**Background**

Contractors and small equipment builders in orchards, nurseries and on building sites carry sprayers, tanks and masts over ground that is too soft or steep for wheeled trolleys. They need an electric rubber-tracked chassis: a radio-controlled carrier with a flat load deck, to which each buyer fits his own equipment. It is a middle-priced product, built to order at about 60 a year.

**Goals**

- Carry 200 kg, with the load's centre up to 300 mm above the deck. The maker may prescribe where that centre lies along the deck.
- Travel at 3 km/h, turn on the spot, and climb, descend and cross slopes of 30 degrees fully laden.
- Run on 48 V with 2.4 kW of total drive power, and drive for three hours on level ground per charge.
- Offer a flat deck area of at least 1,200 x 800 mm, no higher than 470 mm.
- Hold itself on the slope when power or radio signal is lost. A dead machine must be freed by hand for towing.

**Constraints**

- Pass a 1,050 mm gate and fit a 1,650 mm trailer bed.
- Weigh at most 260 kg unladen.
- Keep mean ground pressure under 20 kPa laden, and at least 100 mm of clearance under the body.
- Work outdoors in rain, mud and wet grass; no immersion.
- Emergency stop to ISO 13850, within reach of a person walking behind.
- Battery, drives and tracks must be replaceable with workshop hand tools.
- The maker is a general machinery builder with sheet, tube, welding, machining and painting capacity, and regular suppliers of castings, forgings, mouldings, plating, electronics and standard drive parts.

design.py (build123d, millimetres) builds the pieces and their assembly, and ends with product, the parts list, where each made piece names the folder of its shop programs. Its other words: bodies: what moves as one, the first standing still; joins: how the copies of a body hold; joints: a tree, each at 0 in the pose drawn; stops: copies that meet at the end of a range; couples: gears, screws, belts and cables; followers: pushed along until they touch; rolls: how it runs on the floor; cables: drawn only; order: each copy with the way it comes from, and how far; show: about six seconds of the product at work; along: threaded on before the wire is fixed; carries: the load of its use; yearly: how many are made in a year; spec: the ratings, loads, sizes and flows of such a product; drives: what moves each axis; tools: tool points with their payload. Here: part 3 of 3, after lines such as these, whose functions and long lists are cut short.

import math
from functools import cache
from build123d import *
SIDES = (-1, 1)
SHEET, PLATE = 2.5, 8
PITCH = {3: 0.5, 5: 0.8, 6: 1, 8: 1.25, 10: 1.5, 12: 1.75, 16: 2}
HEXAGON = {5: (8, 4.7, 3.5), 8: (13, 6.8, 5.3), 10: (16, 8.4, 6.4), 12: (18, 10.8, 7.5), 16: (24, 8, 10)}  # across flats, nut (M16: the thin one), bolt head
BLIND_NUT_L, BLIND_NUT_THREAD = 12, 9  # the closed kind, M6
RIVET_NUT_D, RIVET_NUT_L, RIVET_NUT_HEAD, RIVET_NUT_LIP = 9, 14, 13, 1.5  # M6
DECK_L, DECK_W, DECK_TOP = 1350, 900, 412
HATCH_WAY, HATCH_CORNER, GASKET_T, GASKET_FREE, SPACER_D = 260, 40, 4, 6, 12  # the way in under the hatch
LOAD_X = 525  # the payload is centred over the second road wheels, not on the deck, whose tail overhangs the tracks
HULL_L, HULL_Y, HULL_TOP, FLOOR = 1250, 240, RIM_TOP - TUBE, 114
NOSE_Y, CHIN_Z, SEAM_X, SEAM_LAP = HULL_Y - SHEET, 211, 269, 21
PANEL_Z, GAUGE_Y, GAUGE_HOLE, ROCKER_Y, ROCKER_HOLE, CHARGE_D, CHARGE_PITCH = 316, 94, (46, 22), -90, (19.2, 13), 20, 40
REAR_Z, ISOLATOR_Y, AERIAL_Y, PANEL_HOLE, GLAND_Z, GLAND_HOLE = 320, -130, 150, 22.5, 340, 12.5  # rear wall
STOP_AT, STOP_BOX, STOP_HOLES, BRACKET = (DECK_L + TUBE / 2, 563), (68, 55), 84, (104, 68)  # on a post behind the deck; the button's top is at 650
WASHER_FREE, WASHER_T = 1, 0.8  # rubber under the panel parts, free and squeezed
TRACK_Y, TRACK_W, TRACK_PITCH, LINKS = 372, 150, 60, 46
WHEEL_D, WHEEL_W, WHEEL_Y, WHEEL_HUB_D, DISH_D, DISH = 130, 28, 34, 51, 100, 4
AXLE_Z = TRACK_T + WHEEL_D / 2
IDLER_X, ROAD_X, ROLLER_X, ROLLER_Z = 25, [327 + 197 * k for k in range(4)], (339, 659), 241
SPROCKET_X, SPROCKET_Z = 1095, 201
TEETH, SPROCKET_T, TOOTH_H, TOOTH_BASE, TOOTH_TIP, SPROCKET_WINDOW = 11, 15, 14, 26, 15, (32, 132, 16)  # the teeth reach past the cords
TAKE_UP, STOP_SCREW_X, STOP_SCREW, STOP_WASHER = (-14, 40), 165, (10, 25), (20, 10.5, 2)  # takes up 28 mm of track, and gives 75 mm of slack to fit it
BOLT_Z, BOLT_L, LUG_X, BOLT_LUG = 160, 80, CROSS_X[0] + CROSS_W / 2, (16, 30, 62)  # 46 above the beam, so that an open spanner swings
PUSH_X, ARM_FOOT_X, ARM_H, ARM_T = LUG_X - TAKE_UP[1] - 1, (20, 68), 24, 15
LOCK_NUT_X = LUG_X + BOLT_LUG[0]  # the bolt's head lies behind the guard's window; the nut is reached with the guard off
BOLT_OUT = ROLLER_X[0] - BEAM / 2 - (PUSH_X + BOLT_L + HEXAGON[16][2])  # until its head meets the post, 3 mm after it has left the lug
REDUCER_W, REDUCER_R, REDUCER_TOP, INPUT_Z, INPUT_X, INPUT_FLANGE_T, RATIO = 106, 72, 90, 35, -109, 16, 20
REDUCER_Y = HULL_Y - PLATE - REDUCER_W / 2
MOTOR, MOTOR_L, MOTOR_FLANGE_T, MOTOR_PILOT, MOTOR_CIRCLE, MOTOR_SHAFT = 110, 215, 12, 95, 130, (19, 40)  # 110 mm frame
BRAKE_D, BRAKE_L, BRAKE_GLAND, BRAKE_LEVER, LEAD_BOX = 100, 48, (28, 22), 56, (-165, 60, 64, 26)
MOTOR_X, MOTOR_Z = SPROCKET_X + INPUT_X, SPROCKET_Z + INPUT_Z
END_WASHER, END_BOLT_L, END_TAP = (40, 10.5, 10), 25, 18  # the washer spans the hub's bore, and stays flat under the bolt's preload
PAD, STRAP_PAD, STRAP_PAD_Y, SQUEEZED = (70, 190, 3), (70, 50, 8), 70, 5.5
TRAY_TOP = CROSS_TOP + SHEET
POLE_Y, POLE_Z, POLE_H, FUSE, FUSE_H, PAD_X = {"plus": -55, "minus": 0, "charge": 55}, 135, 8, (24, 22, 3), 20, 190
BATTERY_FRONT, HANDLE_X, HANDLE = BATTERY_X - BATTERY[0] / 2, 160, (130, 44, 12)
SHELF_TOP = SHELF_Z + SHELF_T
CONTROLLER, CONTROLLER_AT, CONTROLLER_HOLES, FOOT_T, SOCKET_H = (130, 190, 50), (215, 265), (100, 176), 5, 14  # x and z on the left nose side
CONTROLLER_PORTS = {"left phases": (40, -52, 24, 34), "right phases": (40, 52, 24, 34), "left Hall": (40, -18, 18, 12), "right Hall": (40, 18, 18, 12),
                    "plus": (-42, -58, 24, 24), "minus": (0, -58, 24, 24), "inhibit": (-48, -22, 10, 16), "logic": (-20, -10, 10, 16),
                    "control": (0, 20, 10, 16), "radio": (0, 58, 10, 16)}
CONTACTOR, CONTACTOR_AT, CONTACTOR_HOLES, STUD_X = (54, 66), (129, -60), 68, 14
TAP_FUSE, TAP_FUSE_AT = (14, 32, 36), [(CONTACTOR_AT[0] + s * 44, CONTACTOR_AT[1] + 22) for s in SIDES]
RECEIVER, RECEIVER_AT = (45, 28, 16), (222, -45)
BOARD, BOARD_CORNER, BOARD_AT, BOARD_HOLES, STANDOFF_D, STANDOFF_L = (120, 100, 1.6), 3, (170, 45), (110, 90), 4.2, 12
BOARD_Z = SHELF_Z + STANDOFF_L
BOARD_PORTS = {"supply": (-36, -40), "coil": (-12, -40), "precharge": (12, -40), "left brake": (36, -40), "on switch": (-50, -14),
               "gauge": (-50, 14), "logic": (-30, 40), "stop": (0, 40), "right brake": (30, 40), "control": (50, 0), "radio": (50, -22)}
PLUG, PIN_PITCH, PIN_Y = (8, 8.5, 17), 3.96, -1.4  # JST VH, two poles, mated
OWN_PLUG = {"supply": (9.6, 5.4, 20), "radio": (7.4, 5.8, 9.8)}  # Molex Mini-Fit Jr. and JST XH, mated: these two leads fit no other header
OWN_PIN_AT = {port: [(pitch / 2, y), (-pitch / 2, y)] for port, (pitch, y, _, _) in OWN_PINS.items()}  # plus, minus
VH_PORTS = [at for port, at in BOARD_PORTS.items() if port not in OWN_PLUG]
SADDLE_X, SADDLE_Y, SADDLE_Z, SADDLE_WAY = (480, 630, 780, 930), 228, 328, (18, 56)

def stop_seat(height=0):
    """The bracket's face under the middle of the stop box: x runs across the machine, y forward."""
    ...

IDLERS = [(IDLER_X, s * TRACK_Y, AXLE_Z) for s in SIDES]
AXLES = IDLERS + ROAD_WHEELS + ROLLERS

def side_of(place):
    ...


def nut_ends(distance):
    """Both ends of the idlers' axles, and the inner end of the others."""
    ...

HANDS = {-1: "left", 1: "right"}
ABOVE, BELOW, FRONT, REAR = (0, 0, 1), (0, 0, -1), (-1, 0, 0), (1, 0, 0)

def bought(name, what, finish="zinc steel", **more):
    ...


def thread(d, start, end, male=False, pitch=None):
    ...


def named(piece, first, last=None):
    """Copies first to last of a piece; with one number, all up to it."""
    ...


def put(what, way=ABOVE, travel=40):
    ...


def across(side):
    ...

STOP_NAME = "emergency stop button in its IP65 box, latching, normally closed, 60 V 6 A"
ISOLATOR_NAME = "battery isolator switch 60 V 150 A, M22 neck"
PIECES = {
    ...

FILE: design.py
    **bought("Supply plug", "Molex Mini-Fit Jr. two-pole keyed header with its plug, 9 A", "white plastic", material="PA6", grams=2),
    **bought("Radio plug", "JST XH two-pole keyed header with its plug, 3 A", "white plastic", material="PA6", grams=1),
    **bought("Cable saddle", "self-adhesive cable saddle 56x18", "white plastic", material="PA6"),
    **bought("Battery gauge", "snap-in battery gauge 48 V 0.3 W, IP65 front", "black plastic", material="ABS", grams=20),
    **bought("On switch", "snap-in rocker switch 19 x 13, 60 V 6 A, IP65 front", "black plastic", material="PA6", grams=6),
    **bought("Charging socket", "flanged charging socket, three shrouded female poles, 60 V 10 A, with brass M3 inserts", "black plastic", material="PA6-GF30", grams=25,
             threads=[thread(3, (s * CHARGE_PITCH / 2, 0, -SHEET), (s * CHARGE_PITCH / 2, 0, -SHEET - 6)) for s in SIDES]),
    **bought("Stop box", STOP_NAME, "yellow plastic", material="PC", grams=90),
    **bought("Stop button", STOP_NAME, "red plastic", material="PA6", grams=35, threads=[thread(22, (0, 0, -16), (0, 0, 0), True, 1.5)]),
    **bought("Stop contacts", STOP_NAME, "black plastic", material="PA6", grams=30, threads=[thread(22, (0, 0, -SHEET), (0, 0, -SHEET - 15), pitch=1.5)]),
    **bought("Isolator", ISOLATOR_NAME, "red plastic", material="PA6-GF30", grams=220, threads=[thread(22, (0, 0, 14 - SHEET), (0, 0, -SHEET), True, 1.5)]),
    **bought("Isolator nut", "panel nut M22x1.5", material="steel", threads=[thread(22, (0, 0, 0), (0, 0, 6), pitch=1.5)]),
    **bought("Rivet nut", "flat-head rivet nut M6", material="steel", threads=[thread(6, (0, 0, RIVET_NUT_LIP), (0, 0, -RIVET_NUT_L))]),
    **bought("Blind nut", "closed-end self-clinching nut M6", material="steel", threads=[thread(6, (0, 0, -0.9), (0, 0, BLIND_NUT_THREAD))]),
    **bought("Hatch spacer", f"spacer ring 6.4x{SPACER_D}x{GASKET_T}", "stainless steel", material="stainless steel 304"),
    **bought("Clinch nut", "CLINCH M6"), **bought("Small clinch nut", "CLINCH M5"), **bought("Standoff", f"STANDOFF M3x{STANDOFF_L}"),
    **bought("Tension bolt", f"ISO4017 M16x{BOLT_L}"), **bought("Lock nut", "ISO4035 M16"), **bought("Stop screw", "ISO4762 M10x25"),
    **bought("Stop washer", "ISO7089 M10"), **bought("Reducer screw", "ISO4762 M8x20"), **bought("Controller nut", "ISO7040 M5"),
    **bought("Axle washer", "ISO7089 M12"), **bought("Axle nut", "ISO7040 M12"), **bought("End bolt", f"ISO4017 M10x{END_BOLT_L}"),
    **bought("Motor screw", "ISO4762 M8x25"), **bought("Housing screw", "ISO4762 M8x35"), **bought("Sprocket screw", "ISO4762 M8x25"),
    **bought("Pole nut", "ISO4032 M8"), **bought("Aerial nut", "ISO4032 M8"), **bought("Unit screw", "ISO4762 M5x12"),
    **bought("Strap screw", "ISO4762 M6x10"), **bought("Frame screw", "ISO4762 M6x10"), **bought("Plate screw", "ISO4762 M6x16"),
    **bought("Guard screw", "ISO4762 M6x10", "blackened steel"), **bought("Deck screw", "ISO4762 M6x16", "blackened steel"),
    **bought("Hatch screw", "ISO7380 M6x16", "blackened steel"), **bought("Socket screw", "ISO7380 M3x8", "blackened steel"),
    **bought("Board screw", "ISO7380 M3x6"),
}

# Each wheel in the order of its copies: its name, the number of its axle, and the way it faces.
WHEELS = list(zip(named("Idler wheel", 4) + named("Road wheel", 16) + named("Top roller", 8), [k // 2 for k in range(28)], SIDES * 14))
SLEEVE_HOLDERS = named("Slide bar", 2) + [f"Track beam-{n}" for n in (1, 2) for _ in ROAD_X] + named("Roller post", 4)
WALLS, GUARDS = {-1: "Left wall-1", 1: "Right wall-1"}, {-1: "Left guard-1", 1: "Right guard-1"}
CROSS_MEMBERS = ["Front cross member-1", "Rear cross member-1"]
BOARD_PLUGS = [*named("Board plug", len(VH_PORTS)), "Supply plug-1", "Radio plug-1"]

bodies, joints, couples, stops, drives, followers = {"hull": []}, [], [], [], [], []
for n, side in enumerate(SIDES, 1):
    hand, y = HANDS[side], side * TRACK_Y
    bodies[f"{hand} sprocket"] = [f"{piece}-{n}" for piece in ("Drive shaft", "Reducer output", "Seal sleeve", "Sprocket hub", "Sprocket", "End washer", "End bolt")]
    bodies[f"{hand} sprocket"] += [f"{piece}-{k}" for piece in ("Key", "Shaft bearing inner") for k in (n, n + 2)] + named("Sprocket screw", 6 * n - 5, 6 * n)
    bodies[f"{hand} rotor"] = [f"Motor rotor-{n}", f"Reducer input-{n}"]
    bodies[f"{hand} idler carrier"] = [f"{piece}-{n}" for piece in ("Slide bar", "Push arm", "Axle sleeve", "Idler axle", "Stop washer")]
    bodies[f"{hand} idler carrier"] += [f"{piece}-{k}" for piece in ("Wheel bearing inner", "Axle washer", "Axle nut") for k in (2 * n - 1, 2 * n)]
    bodies |= {f"{hand} {piece.lower()}": [f"{piece}-{n}"] for piece in ("Tension bolt", "Lock nut", "Stop screw")}
    eased = {f"{hand} stop screw": 180}
    tight, unscrewed, nut_to_head = (360 * mm / PITCH[16] for mm in (TAKE_UP[0], BOLT_OUT, PUSH_X + BOLT_L - LOCK_NUT_X - HEXAGON[16][1]))
    joints += [
        {"name": f"{hand} track", "type": "hinge", "on": "hull", "moves": f"{hand} sprocket", "at": (SPROCKET_X, y, SPROCKET_Z), "axis": (0, -1, 0)},
        {"name": f"{hand} motor", "type": "hinge", "on": "hull", "moves": f"{hand} rotor", "at": (MOTOR_X, side * REDUCER_Y, MOTOR_Z), "axis": REAR},
        {"name": f"{hand} tension", "type": "slide", "on": "hull", "moves": f"{hand} idler carrier", "at": (STOP_SCREW_X, y, AXLE_Z), "axis": REAR, "range": TAKE_UP,
         "after": eased, "holds_by": [f"Stop washer-{n}", f"Track beam-{n}"]},
        {"name": f"{hand} stop screw", "type": "screw", "on": f"{hand} idler carrier", "moves": f"{hand} stop screw", "at": (STOP_SCREW_X, y, AXLE_Z), "axis": across(-side),
         "pitch": PITCH[10], "range": (0, 360 * STOP_SCREW[1] / PITCH[10]), "comes_out": True},
        {"name": f"{hand} tension bolt", "type": "screw", "on": "hull", "moves": f"{hand} tension bolt", "at": (LUG_X, y, BOLT_Z), "axis": REAR, "pitch": PITCH[16],
         "range": (tight, unscrewed), "after": {**eased, f"{hand} lock nut": -tight}, "holds_by": [f"Lock nut-{n}", f"Bolt lug-{n}"]},  # tight: for a worn track
        {"name": f"{hand} lock nut", "type": "screw", "on": f"{hand} tension bolt", "moves": f"{hand} lock nut", "at": (LUG_X, y, BOLT_Z), "axis": REAR, "pitch": PITCH[16],
         "range": (0, nut_to_head)}]
    stops += [{"joint": f"{hand} tension", "at": end, "between": [f"Stop screw-{n}", f"Track beam-{n}"]} for end in TAKE_UP]
    stops += [{"joint": f"{hand} lock nut", "at": nut_to_head, "between": [f"Lock nut-{n}", f"Tension bolt-{n}"]},
              {"joint": f"{hand} tension bolt", "at": unscrewed, "between": [f"Tension bolt-{n}", f"Roller post-{2 * n - 1}"]}]  # there it lifts out
    followers += [{"joint": f"{hand} tension", "between": [f"Push arm-{n}", f"Tension bolt-{n}"], "toward": 1}]  # the track's pull keeps them together
    couples += [{"follows": f"{hand} motor", "drive": f"{hand} track", "ratio": RATIO, "between": [f"Reducer input-{n}", f"Reducer output-{n}"], "unit": True}]
    # 1.2 kW at 1500 rpm is 7.6 N m, and twice that at the controller's peak; through 20:1 at an efficiency of 0.9. 75 rpm is 3 km/h.
    # That is 1310 N a track; 430 kg on a slope of 30 degrees ask 1200 N, and turning on the spot 920 N.
    drives += [{"joint": f"{hand} track", "by": [f"Motor stator-{n}", f"Motor rotor-{n}"], "rated": 138, "peak": 275, "speed": 450, "brake": True}]
for k, (name, axle, way) in enumerate(WHEELS, 1):
    x, y, z = AXLES[axle]
    side, label = side_of(AXLES[axle]), name.lower().replace("-", " ")
    bodies[label] = [name, f"Wheel bearing outer-{k}", f"Wheel circlip-{k}"]
    joints += [{"name": label, "type": "hinge", "on": f"{HANDS[side]} idler carrier" if axle < 2 else "hull", "moves": label,
                "at": (x, y + way * (WHEEL_Y + WHEEL_W / 2), z), "axis": (0, -1, 0)}]
    couples += [{"follows": label, "drive": f"{HANDS[side]} track", "between": [name, f"Sprocket-{(side + 3) // 2}"], "belt": f"Track-{(side + 3) // 2}"}]

# All welds but the studs' are MIG fillets; those of the hull's skin and round the hatch ledge are continuous, to keep water out.
welds = [("Belly-1", other) for other in ("Front tube-1", "Tray bearer-1", *CROSS_MEMBERS, *named("Nose side", 2), *WALLS.values(), *named("Drive plate", 2))]
welds += [("Front plate-1", "Front tube-1"), *[("Battery tray-1", other) for other in ("Tray bearer-1", CROSS_MEMBERS[1], *named("Battery guide", 2))]]
welds += [*zip(named("Axle sleeve", 14), SLEEVE_HOLDERS), *[(stud, "Nose side-1") for stud in named("Weld stud", 4)], *[(tube, "Deck sheet-1") for tube in named("Deck stiffener", 2)]]
welds += [(f"Tube cap-{k}", f"End tube-{(k + 1) // 2}") for k in range(1, 5)]
welds += [("Stop post-1", other) for other in ("End tube-2", "Stop bracket-1")]
welds += [("Hatch ledge-1", other) for other in ("End tube-1", "Rib-1", *named("Hatch bearer", 2), *named("Drain spigot", 2))]
welds += [(bearer, other) for bearer in named("Hatch bearer", 2) for other in ("End tube-1", "Rib-1")]
for n, side in enumerate(SIDES, 1):
    welds += [(WALLS[side], other) for other in (f"Nose side-{n}", f"Drive plate-{n}", "Tray bearer-1", CROSS_MEMBERS[1])]
    welds += [(f"Nose side-{n}", other) for other in ("Front plate-1", "Front tube-1", CROSS_MEMBERS[0])] + [(f"Push arm-{n}", f"Slide bar-{n}"), (f"Bolt lug-{n}", CROSS_MEMBERS[0])]
    welds += [(f"Track beam-{n}", other) for other in (*CROSS_MEMBERS, f"Bolt lug-{n}", *named("Roller post", 2 * n - 1, 2 * n))]
    welds += [(f"{piece}-{n}", end) for piece in ("Side tube", "Rail") for end in named("End tube", 2)] + [(f"Rail-{n}", rib) for rib in named("Rib", 3)]
    welds += [(f"{piece}-{n}", short) for piece in ("Side tube", "Rail") for short in named("Outrigger", 2 * n - 1, 2 * n)]
presses = [*zip(named("Clinch nut", 12), ["Left wall-1"] * 4 + ["Right wall-1"] * 4 + ["Battery tray-1"] * 4),
           *[(nut, "Hatch ledge-1") for nut in named("Blind nut", 4)], ("Pole cap-1", "Main fuse-1"), ("Socket cap-1", "Charging socket-1"),
           *[(nut, "Electrics plate-1") for nut in named("Small clinch nut", 2) + named("Standoff", 4)], *[(nut, "Stop bracket-1") for nut in named("Small clinch nut", 3, 4)],
           *zip(named("Post plug", 4) + named("Square plug", 2), named("Roller post", 4) + named("Track beam", 2)), *[(f"Flat plug-{k + 1}", CROSS_MEMBERS[k // 2]) for k in range(4)],
           *[(f"Wheel bearing outer-{k}", name) for k, (name, _, _) in enumerate(WHEELS, 1)],
           *[(f"{piece}-{k}", f"Drive shaft-{2 - k % 2}") for piece in ("Shaft bearing inner", "Key") for k in range(1, 5)],
           *zip(named("Shaft seal", 2), named("Bearing housing", 2)), *zip(named("Drain hose", 2), named("Drain spigot", 2))]
crimps = zip(named("Rivet nut", 18), ["Side tube-1"] * 5 + ["Side tube-2"] * 5 + ["End tube-1"] * 2 + ["End tube-2"] * 2 + ["Front tube-1"] * 2 + CROSS_MEMBERS[:1] * 2)
glued = [*[("Deck tape-1", other) for other in (*named("Rail", 2), *named("Rib", 3), *named("Hatch bearer", 2))],  # the deck sheet clings to it, but is held by its screws
         ("Hatch gasket-1", "Hatch ledge-1"), *[(f"Cable saddle-{k + 1}", WALLS[SIDES[k // 4]]) for k in range(8)],
         *[(name, "Battery tray-1") for name in named("Battery pad", 2)], *[(name, "Battery strap-1") for name in named("Strap pad", 2)],
         *[("Frame sealant-1", other) for other in ("Front plate-1", "Belly-1", "End tube-1", "Rib-3", *named("Nose side", 2), *named("Rail", 2), *WALLS.values())],
         *[(name, "Electrics plate-1") for name in ("Receiver-1", *named("Tap fuse", 2))]]  # by double-sided foam tape
snaps = [(name, "Front plate-1") for name in ("Battery gauge-1", "On switch-1")]
joins = [[*pair, how] for pairs, how in ((welds, "weld"), (presses, "press"), (crimps, "crimp"), (glued, "glue"), (snaps, "snap"),
                                        ([(plug, "Interface board-1") for plug in BOARD_PLUGS], "solder")) for pair in pairs]

# Clinch nuts are pressed in before their sheet is welded, but those of the walls' flanges after; rivet nuts and plugs go in after the coat.
order = [{"put": ["Belly-1"]}, put(["Front tube-1", "Tray bearer-1", *CROSS_MEMBERS]),
         {"group": "tray", "steps": [{"put": ["Battery tray-1"]}, put(named("Clinch nut", 9, 12), BELOW, 10), put(named("Battery guide", 2))]}, put("@tray"),
         put(named("Nose side", 2), travel=280), put(named("Weld stud", 4), across(1), 15), put("Front plate-1", FRONT, 90),
         put(named("Drive plate", 2), travel=280), put(list(WALLS.values()), travel=280)]
for n, side in enumerate(SIDES, 1):
    out = across(side)
    order += [{"group": f"{HANDS[side]} track frame", "steps": [
        {"put": [f"Track beam-{n}"]}, put(named("Roller post", 2 * n - 1, 2 * n) + [f"Bolt lug-{n}"]),
        put(named("Axle sleeve", 4 * n - 1, 4 * n + 2) + named("Axle sleeve", 2 * n + 9, 2 * n + 10), out, 70)]}, put(f"@{HANDS[side]} track frame", out, 80)]
order += [put(named("Clinch nut", 8), BELOW, 10), put(named("Rivet nut", 15, 18) + named("Post plug", 4), travel=20), put(named("Square plug", 2), REAR, 15)]
for n, side in enumerate(SIDES, 1):
    hand, out = HANDS[side], across(side)
    order += [put([f"Flat plug-{n}", f"Flat plug-{n + 2}"], out, 15),
              {"group": f"{hand} carrier", "steps": [{"put": [f"Slide bar-{n}"]}, put(f"Push arm-{n}"), put(f"Axle sleeve-{n}", out, 70)]},
              put(f"@{hand} carrier", FRONT, 150),
              {"group": f"{hand} clamp", "steps": [{"put": [f"Stop screw-{n}"]}, put(f"Stop washer-{n}", out, 30)]}, put(f"@{hand} clamp", across(-side), 30),
              {"group": f"{hand} tensioner", "steps": [{"put": [f"Tension bolt-{n}"]}, put(f"Lock nut-{n}", FRONT, BOLT_L)]},
              {"put": [f"@{hand} tensioner"], "path": [(BOLT_OUT - 1, 0, 0), (0, side * 100, 0)]}, put(f"Idler axle-{n}", out, 130)]
for k, (name, axle, way) in sorted(enumerate(WHEELS, 1), key=lambda wheel: wheel[1][2] != side_of(AXLES[wheel[1][1]])):  # outer wheels first: they bring the headed axles
    group, out = name.lower().replace("-", " "), across(way)
    bolt = [put(f"Wheel axle-{axle - 1}", out, 145)] * (axle >= len(IDLERS) and way == side_of(AXLES[axle]))
    order += [{"group": group, "steps": [{"put": [name]}, put([f"Wheel bearing inner-{k}", f"Wheel bearing outer-{k}"], out, 25), put(f"Wheel circlip-{k}", out, 10), *bolt]},
              put(f"@{group}", out, 130 if bolt else 50)]
for way in SIDES:
    ends = [k for k, end in enumerate(nut_ends(0), 1) if Plane(end).z_dir.Y * way > 0]
    order += [put([f"{piece}-{k}" for k in ends], across(way), 28) for piece in ("Axle washer", "Axle nut")]
for n, side in enumerate(SIDES, 1):
    hand, out, inward = HANDS[side], across(side), across(-side)
    bearing = lambda k: [f"Shaft bearing inner-{k}", f"Shaft bearing outer-{k}"]
    order += [
        {"group": f"{hand} gearmotor", "steps": [{"put": [f"Reducer {part}-{n}" for part in ("case", "output", "input")]},
                                                 put([f"Motor {part}-{n}" for part in ("case", "stator", "rotor", "brake")], FRONT, 50),
                                                 put(named("Motor screw", 4 * n - 3, 4 * n), FRONT, 30)]},
        {"put": [f"@{hand} gearmotor"], "path": [(0, -side * 5, 0), (0, 0, 260)]}, put(named("Reducer screw", 2 * n - 1, 2 * n), out, 25),
        {"group": f"{hand} cartridge", "steps": [{"put": [f"Drive shaft-{n}"]}, put(bearing(n), inward, 140), put(bearing(n + 2), out, 120), put(f"Key-{n}", REAR, 10),
                                                 put(f"Bearing housing-{n}", out, 205), put(f"Housing circlip-{n}", inward, 125), put(f"Shaft seal-{n}", out, 100),
                                                 put(f"Seal sleeve-{n}", out, 100), put(f"Key-{n + 2}", REAR, 10)]},
        put(f"@{hand} cartridge", out, 130), put(named("Housing screw", 6 * n - 5, 6 * n), out, 40), put(f"Sprocket hub-{n}", out, 90),
        put(f"Sprocket-{n}", out, 75), put(named("Sprocket screw", 6 * n - 5, 6 * n), out, 30), put(f"End washer-{n}", out, 10), put(f"End bolt-{n}", out, END_BOLT_L + 5),
        {"put": [f"Track-{n}"], "in_place": "wound"},  # endless: levered on from the side with the idler drawn back, then tensioned
        put(GUARDS[side], out),
        put(named("Guard screw", 4 * n - 3, 4 * n) + named("Guard screw", 2 * n + 7, 2 * n + 8), out, 15), put(named("Cable saddle", 4 * n - 3, 4 * n), inward, 10)]

order += [
    {"put": ["Controller-1"], "path": [(0, 20, 0), (0, 20, 220)]}, {"put": named("Controller nut", 4), "path": [(0, 70, 0), (0, 70, 220)]},
    {"group": "board", "steps": [{"put": ["Interface board-1"]}, put(BOARD_PLUGS, travel=10)]},
    {"group": "electrics", "steps": [{"put": ["Electrics plate-1"]}, put(named("Small clinch nut", 2) + named("Standoff", 4), BELOW, 15),
                                     put(["Contactor-1", "Receiver-1", *named("Tap fuse", 2)]), put(named("Unit screw", 2), travel=15), put("@board"), put(named("Board screw", 4), travel=10)]},
    put("@electrics", travel=270), put(named("Plate screw", 4), travel=20),
    put(["Gauge gasket-1", "Switch gasket-1"], FRONT, 10), put(["Battery gauge-1", "On switch-1"], FRONT, 25),
    put("Socket gasket-1", REAR, 10), put("Charging socket-1", REAR, 10), put(named("Socket screw", 2) + ["Socket cap-1"], FRONT, 12),
    put(["Gland washer-1", "Aerial washer-1"], REAR, 10), put("Panel washer-1", FRONT, 10), put("Cable gland-1", REAR, 10), put("Aerial-1", REAR, 20),
    put(["Gland nut-1", "Aerial nut-1"], FRONT, 20), put("Isolator-1", FRONT, 50), put("Isolator nut-1", REAR, 45),
    put(named("Battery pad", 2)), put("Battery-1", travel=240),
    {"group": "strap", "steps": [{"put": ["Battery strap-1"]}, put(named("Strap pad", 2), BELOW, 190)]}, put("@strap", travel=240), put(named("Strap screw", 4), travel=15),
    put("Main fuse-1", FRONT, 35), put("Pole nut-1", FRONT, 15), put("Pole cap-1", FRONT, 20),
    {"group": "ledge", "steps": [{"put": ["Hatch ledge-1"]}, put(named("Blind nut", 4), BELOW, 10), put(named("Drain spigot", 2), BELOW, 10)]},
    {"group": "stop post", "steps": [{"put": ["Stop bracket-1"]}, put(named("Small clinch nut", 3, 4), BELOW, 6), put("Stop post-1", BELOW)]},
    {"group": "deck frame", "steps": [
        {"put": ["End tube-1"]}, put(named("Rail", 2) + named("Side tube", 2)), put("End tube-2", REAR), put(named("Rib", 3) + named("Outrigger", 4)),
        put(named("Hatch bearer", 2)), put("@ledge"), put("@stop post", REAR),
        *[put([f"Tube cap-{n}", f"Tube cap-{n + 2}"], across(side), 10) for n, side in enumerate(SIDES, 1)],
        put(named("Rivet nut", 14), travel=20), put(named("Drain hose", 2), BELOW, 25)]},
    put("@deck frame", travel=310), put(named("Frame screw", 8), travel=45), {"put": ["Frame sealant-1"], "in_place": "poured"},  # gunned in
    put([f"Stop {part}-1" for part in ("box", "button", "contacts")], travel=20), put(named("Unit screw", 3, 4), travel=15),
    put("Deck tape-1"), {"group": "deck", "steps": [{"put": ["Deck sheet-1"]}, put(named("Deck stiffener", 2), BELOW)]}, put("@deck"), put(named("Deck screw", 14), travel=20),
    put("Hatch gasket-1"), put(named("Hatch spacer", 4), travel=10), put("Hatch-1"), put(named("Hatch screw", 4), travel=15)]


def cable(d, colour, *stations):
    return {"d": d, "finish": f"{colour} rubber", "through": [["hull", at, way] for at, way in stations]}


def controller_port(name):
    return CONTROLLER_AT[0] + CONTROLLER_PORTS[name][0], CONTROLLER[2] + SOCKET_H - NOSE_Y, CONTROLLER_AT[1] - CONTROLLER_PORTS[name][1]


def board_port(name):
    return BOARD_AT[0] + BOARD_PORTS[name][0], BOARD_AT[1] + BOARD_PORTS[name][1], BOARD_Z + BOARD[2] + OWN_PLUG.get(name, PLUG)[2]


def contactor_stud(side):
    return CONTACTOR_AT[0] + side * STUD_X, CONTACTOR_AT[1], SHELF_TOP + CONTACTOR[1] + SOCKET_H


def tap_fuse(k, end):
    return TAP_FUSE_AT[k][0], TAP_FUSE_AT[k][1] + end * TAP_FUSE[1] / 4, SHELF_TOP + TAP_FUSE[2]


def pole(name, height):
    return BATTERY_FRONT - height, POLE_Y[name], TRAY_TOP + PAD[2] + POLE_Z


def shifted(at, x=0, y=0, z=0):
    return at[0] + x, at[1] + y, at[2] + z


def saddles(side, count, height):
    """Forward through the first few saddles of one wall, so high above their middle."""
    return [((x, side * SADDLE_Y, SADDLE_Z + height), FRONT) for x in SADDLE_X[count - 1::-1]]


def arch(start, end, z):
    """Up from one terminal, over at height z, and down onto the other."""
    way = Vector(end[0] - start[0], end[1] - start[1]).normalized()
    return [(start, ABOVE), (((start[0] + end[0]) / 2, (start[1] + end[1]) / 2, z), tuple(way)), (end, BELOW)]


# Rails and what they feed:
#   48 V traction, 60 A rated and 120 A peak: battery, 100 A terminal fuse, isolator, contactor, controller; 16 mm2, and 16 mm2 back to minus.
#     Downhill up to 22 A flow back into the battery. Should a full one pass 54 V, the controller stops the tracks and lets the brakes close.
#   Each motor, 30 A rated and 60 A peak: its channel of the controller by 3 x 6 mm2; its Hall sensors and thermistor by a shielded 7 x 0.25 mm2.
#   48 V control, 1.2 A: from the contactor's live stud through a 3 A tap fuse to the interface board and its on switch; feeds the gauge, the 5 V
#     converter, and the controller's logic (3 W), which so runs before the contactor closes and takes nothing through the precharge resistor.
#   48 V run, 1 A: the control rail after the stop button and a self-holding relay; feeds the contactor's coil (4 W), both brakes (20 W each), and the
#     precharge resistor, whose lead has a 3 A tap fuse at the contactor's other stud. The controller's ready and release outputs switch coil and
#     brakes on the board. The button opens the contactor and closes the brakes; they stay so until the on switch is turned off and on again.
#   5 V, 0.1 A: from the board's converter to the receiver; its aerial is outside the rear wall. Two channels drive the tracks and a third is the
#     radio stop: with it, or without a signal, the controller drops ready and release. It raises them only with both sticks in neutral.
#   Charging, 54 V 10 A (15 cells): from the front socket to the battery's charging port, whose diode leaves the socket dead. The charger's plug
#     joins the third pole to minus, and so inhibits the controller.
# The controller ramps at 0.3 m/s2. With 200 kg centred 150 above the deck at LOAD_X the chassis tips back at 40 degrees, and at 35 with it 300 above.
# The hull carries no current. Its 2 m2 of steel shed the 130 W that are lost on level ground at about 12 K. At the full rating 760 W are lost, but for
# the 40 minutes of a charge at most (duty S2): the gearmotors, bolted to the hull, warm by about 50 K, and their thermistors turn the current down.
LEFT = across(-1)
isolator_x, gland_x = HULL_L - SHEET - WASHER_T - 38 - SOCKET_H, MOTOR_X + LEAD_BOX[0] - LEAD_BOX[1] / 2 - 12
gland_z, receiver_top = MOTOR_Z + MOTOR / 2 + LEAD_BOX[3] / 2 + 1, (*RECEIVER_AT, SHELF_TOP + RECEIVER[2])
cables = [
    cable(8, "red", (shifted(pole("plus", POLE_H + FUSE_H / 2 - 2), y=-FUSE[0] / 2), LEFT), ((420, -170, 345), (0.3, -1, 0.3)),
          *[(at, REAR) for at, _ in saddles(-1, 4, 23)[::-1]], ((isolator_x, ISOLATOR_Y + STUD_X, REAR_Z), REAR)),
    cable(8, "red", ((isolator_x, ISOLATOR_Y - STUD_X, REAR_Z), FRONT), *saddles(-1, 4, 14), ((310, -120, 358), (-1, 0.8, 0)), ((175, -52, 335), (-1, 0, -0.4)),
          (contactor_stud(-1), BELOW)),
    cable(8, "red", (contactor_stud(1), ABOVE), (controller_port("plus"), LEFT)),
    cable(8, "black", (pole("minus", POLE_H + SOCKET_H), FRONT), (controller_port("minus"), LEFT)),
    cable(6, "black", ((26 + WASHER_T, 3, PANEL_Z), REAR), (pole("charge", SOCKET_H), REAR)),
    cable(3, "grey", ((26 + WASHER_T, -5, PANEL_Z), REAR), ((95, -85, 300), (0.7, -1, -0.1)), (controller_port("inhibit"), LEFT)),
    *[cable(2.5, "red", (shifted(contactor_stud(s), x=10 * s, z=-7), (s, 0, 0)), (tap_fuse(k, -1), BELOW)) for k, s in enumerate(SIDES)],
    cable(2.5, "red", *arch(tap_fuse(0, 1), shifted(board_port("supply"), *OWN_PIN_AT["supply"][0]), 210)),
    cable(2.5, "black", (shifted(controller_port("minus"), y=-7, z=-12), BELOW), ((205, -130, 292), across(1)), ((150, 0, 265), (-0.5, 0.7, -0.7)),
          (shifted(board_port("supply"), *OWN_PIN_AT["supply"][1]), BELOW)),
    cable(2.5, "red", *arch(tap_fuse(1, 1), board_port("precharge"), 202)),
    cable(4, "grey", ((CONTACTOR_AT[0], CONTACTOR_AT[1] + CONTACTOR[0] / 2, SHELF_TOP + 50), across(1)), (board_port("coil"), BELOW)),
    # the leads from the front wall hang in a drip loop before they rise to the board
    cable(4, "grey", ((17.1 - WASHER_T, ROCKER_Y, PANEL_Z), REAR), ((50, -80, 250), BELOW), ((58, -20, 185), across(1)), ((95, 28, 210), REAR), (board_port("on switch"), BELOW)),
    cable(4, "grey", ((20 - WASHER_T, GAUGE_Y, PANEL_Z), REAR), ((45, GAUGE_Y, 240), BELOW), ((64, 85, 185), (1, -0.5, 0)), ((102, 66, 205), (1, -0.4, 0)), (board_port("gauge"), BELOW)),
    cable(4, "yellow", (tuple(stop_seat(-12).origin), BELOW), ((STOP_AT[0], 0, HULL_TOP), BELOW), ((1330, 0, 322), FRONT), ((HULL_L + WASHER_T + 22, 0, GLAND_Z), FRONT), ((HULL_L + WASHER_T - 8, 0, GLAND_Z), FRONT),
          ((1110, 70, 330), (-1, 0.9, 0.15)), *saddles(1, 4, 11), ((270, 180, 330), (-1, -0.6, -0.2)), (board_port("stop"), BELOW)),
    cable(3, "black", ((HULL_L + WASHER_T - 14, AERIAL_Y, REAR_Z), FRONT), *saddles(1, 4, 20), ((290, 170, 360), (-0.6, -1, 0)), ((250, 20, 330), (-0.1, -1, -0.7)), (shifted(receiver_top, x=16), BELOW)),
    cable(3, "grey", *arch(board_port("radio"), shifted(receiver_top, x=-16), 205)),
    cable(3, "grey", (receiver_top, ABOVE), (controller_port("radio"), LEFT)),
    cable(4, "grey", (board_port("control"), ABOVE), (controller_port("control"), LEFT)),
    cable(4, "grey", (board_port("logic"), ABOVE), ((175, 0, 255), (0.3, -1, 0.1)), (controller_port("logic"), LEFT))]
# From the front saddle to the controller or the board: where each motor's phase, Hall and brake cable passes, and which way.
CROSSINGS = {-1: (((310, -112, 312), FRONT), ((305, -150, 290), (-1, 0.2, -0.3)), ((330, -130, 272), (-0.6, 1, -0.1))),
             1: (((375, 100, 225), (-0.4, -1, -0.25)), ((385, 100, 255), (-0.4, -1, -0.2)), ((290, 190, 270), (-1, -0.6, -0.2)))}
for side, hand in HANDS.items():
    phases, hall, brake = CROSSINGS[side]
    cables += [
        cable(12, "orange", ((gland_x, side * (REDUCER_Y + 14), gland_z), FRONT), *saddles(side, 2, -15), phases, (controller_port(f"{hand} phases"), LEFT)),
        cable(5, "black", ((gland_x, side * (REDUCER_Y - 14), gland_z), FRONT), *saddles(side, 2, -3), hall, (controller_port(f"{hand} Hall"), LEFT)),
        cable(4, "grey", ((MOTOR_X - MOTOR_L - BRAKE_L - 8, side * REDUCER_Y + BRAKE_GLAND[0], MOTOR_Z + BRAKE_GLAND[1]), FRONT), *saddles(side, 2, -25), brake,
              (board_port(f"{hand} brake"), BELOW))]


def driven(ahead, seconds):
    turned = 360 * ahead / (TEETH * TRACK_PITCH)
    return {"move": {"left track": turned, "right track": turned, "roll": ahead}, "seconds": seconds}


product = {
    "name": "Electric rubber-tracked chassis",
    "yearly": 60,
    "pieces": PIECES,
    "bodies": bodies,
    "joins": joins,
    "joints": joints,
    "stops": stops,
    "couples": couples,
    "followers": followers,
    "drives": drives,
    "rolls": {"along": FRONT, "wheels": []},
    "tools": [{"on": "Deck sheet-1", "at": (LOAD_X, 0, DECK_TOP), "payload_kg": 200}],
    "carries": [{"on": ["Deck sheet-1"], "newtons": 2000}],
    "cables": cables,
    "order": order,
    "show": [driven(1320, 3), driven(0, 3)],
    "spec": {"grams": 230000, "volts": 48, "watts": 2400},
}
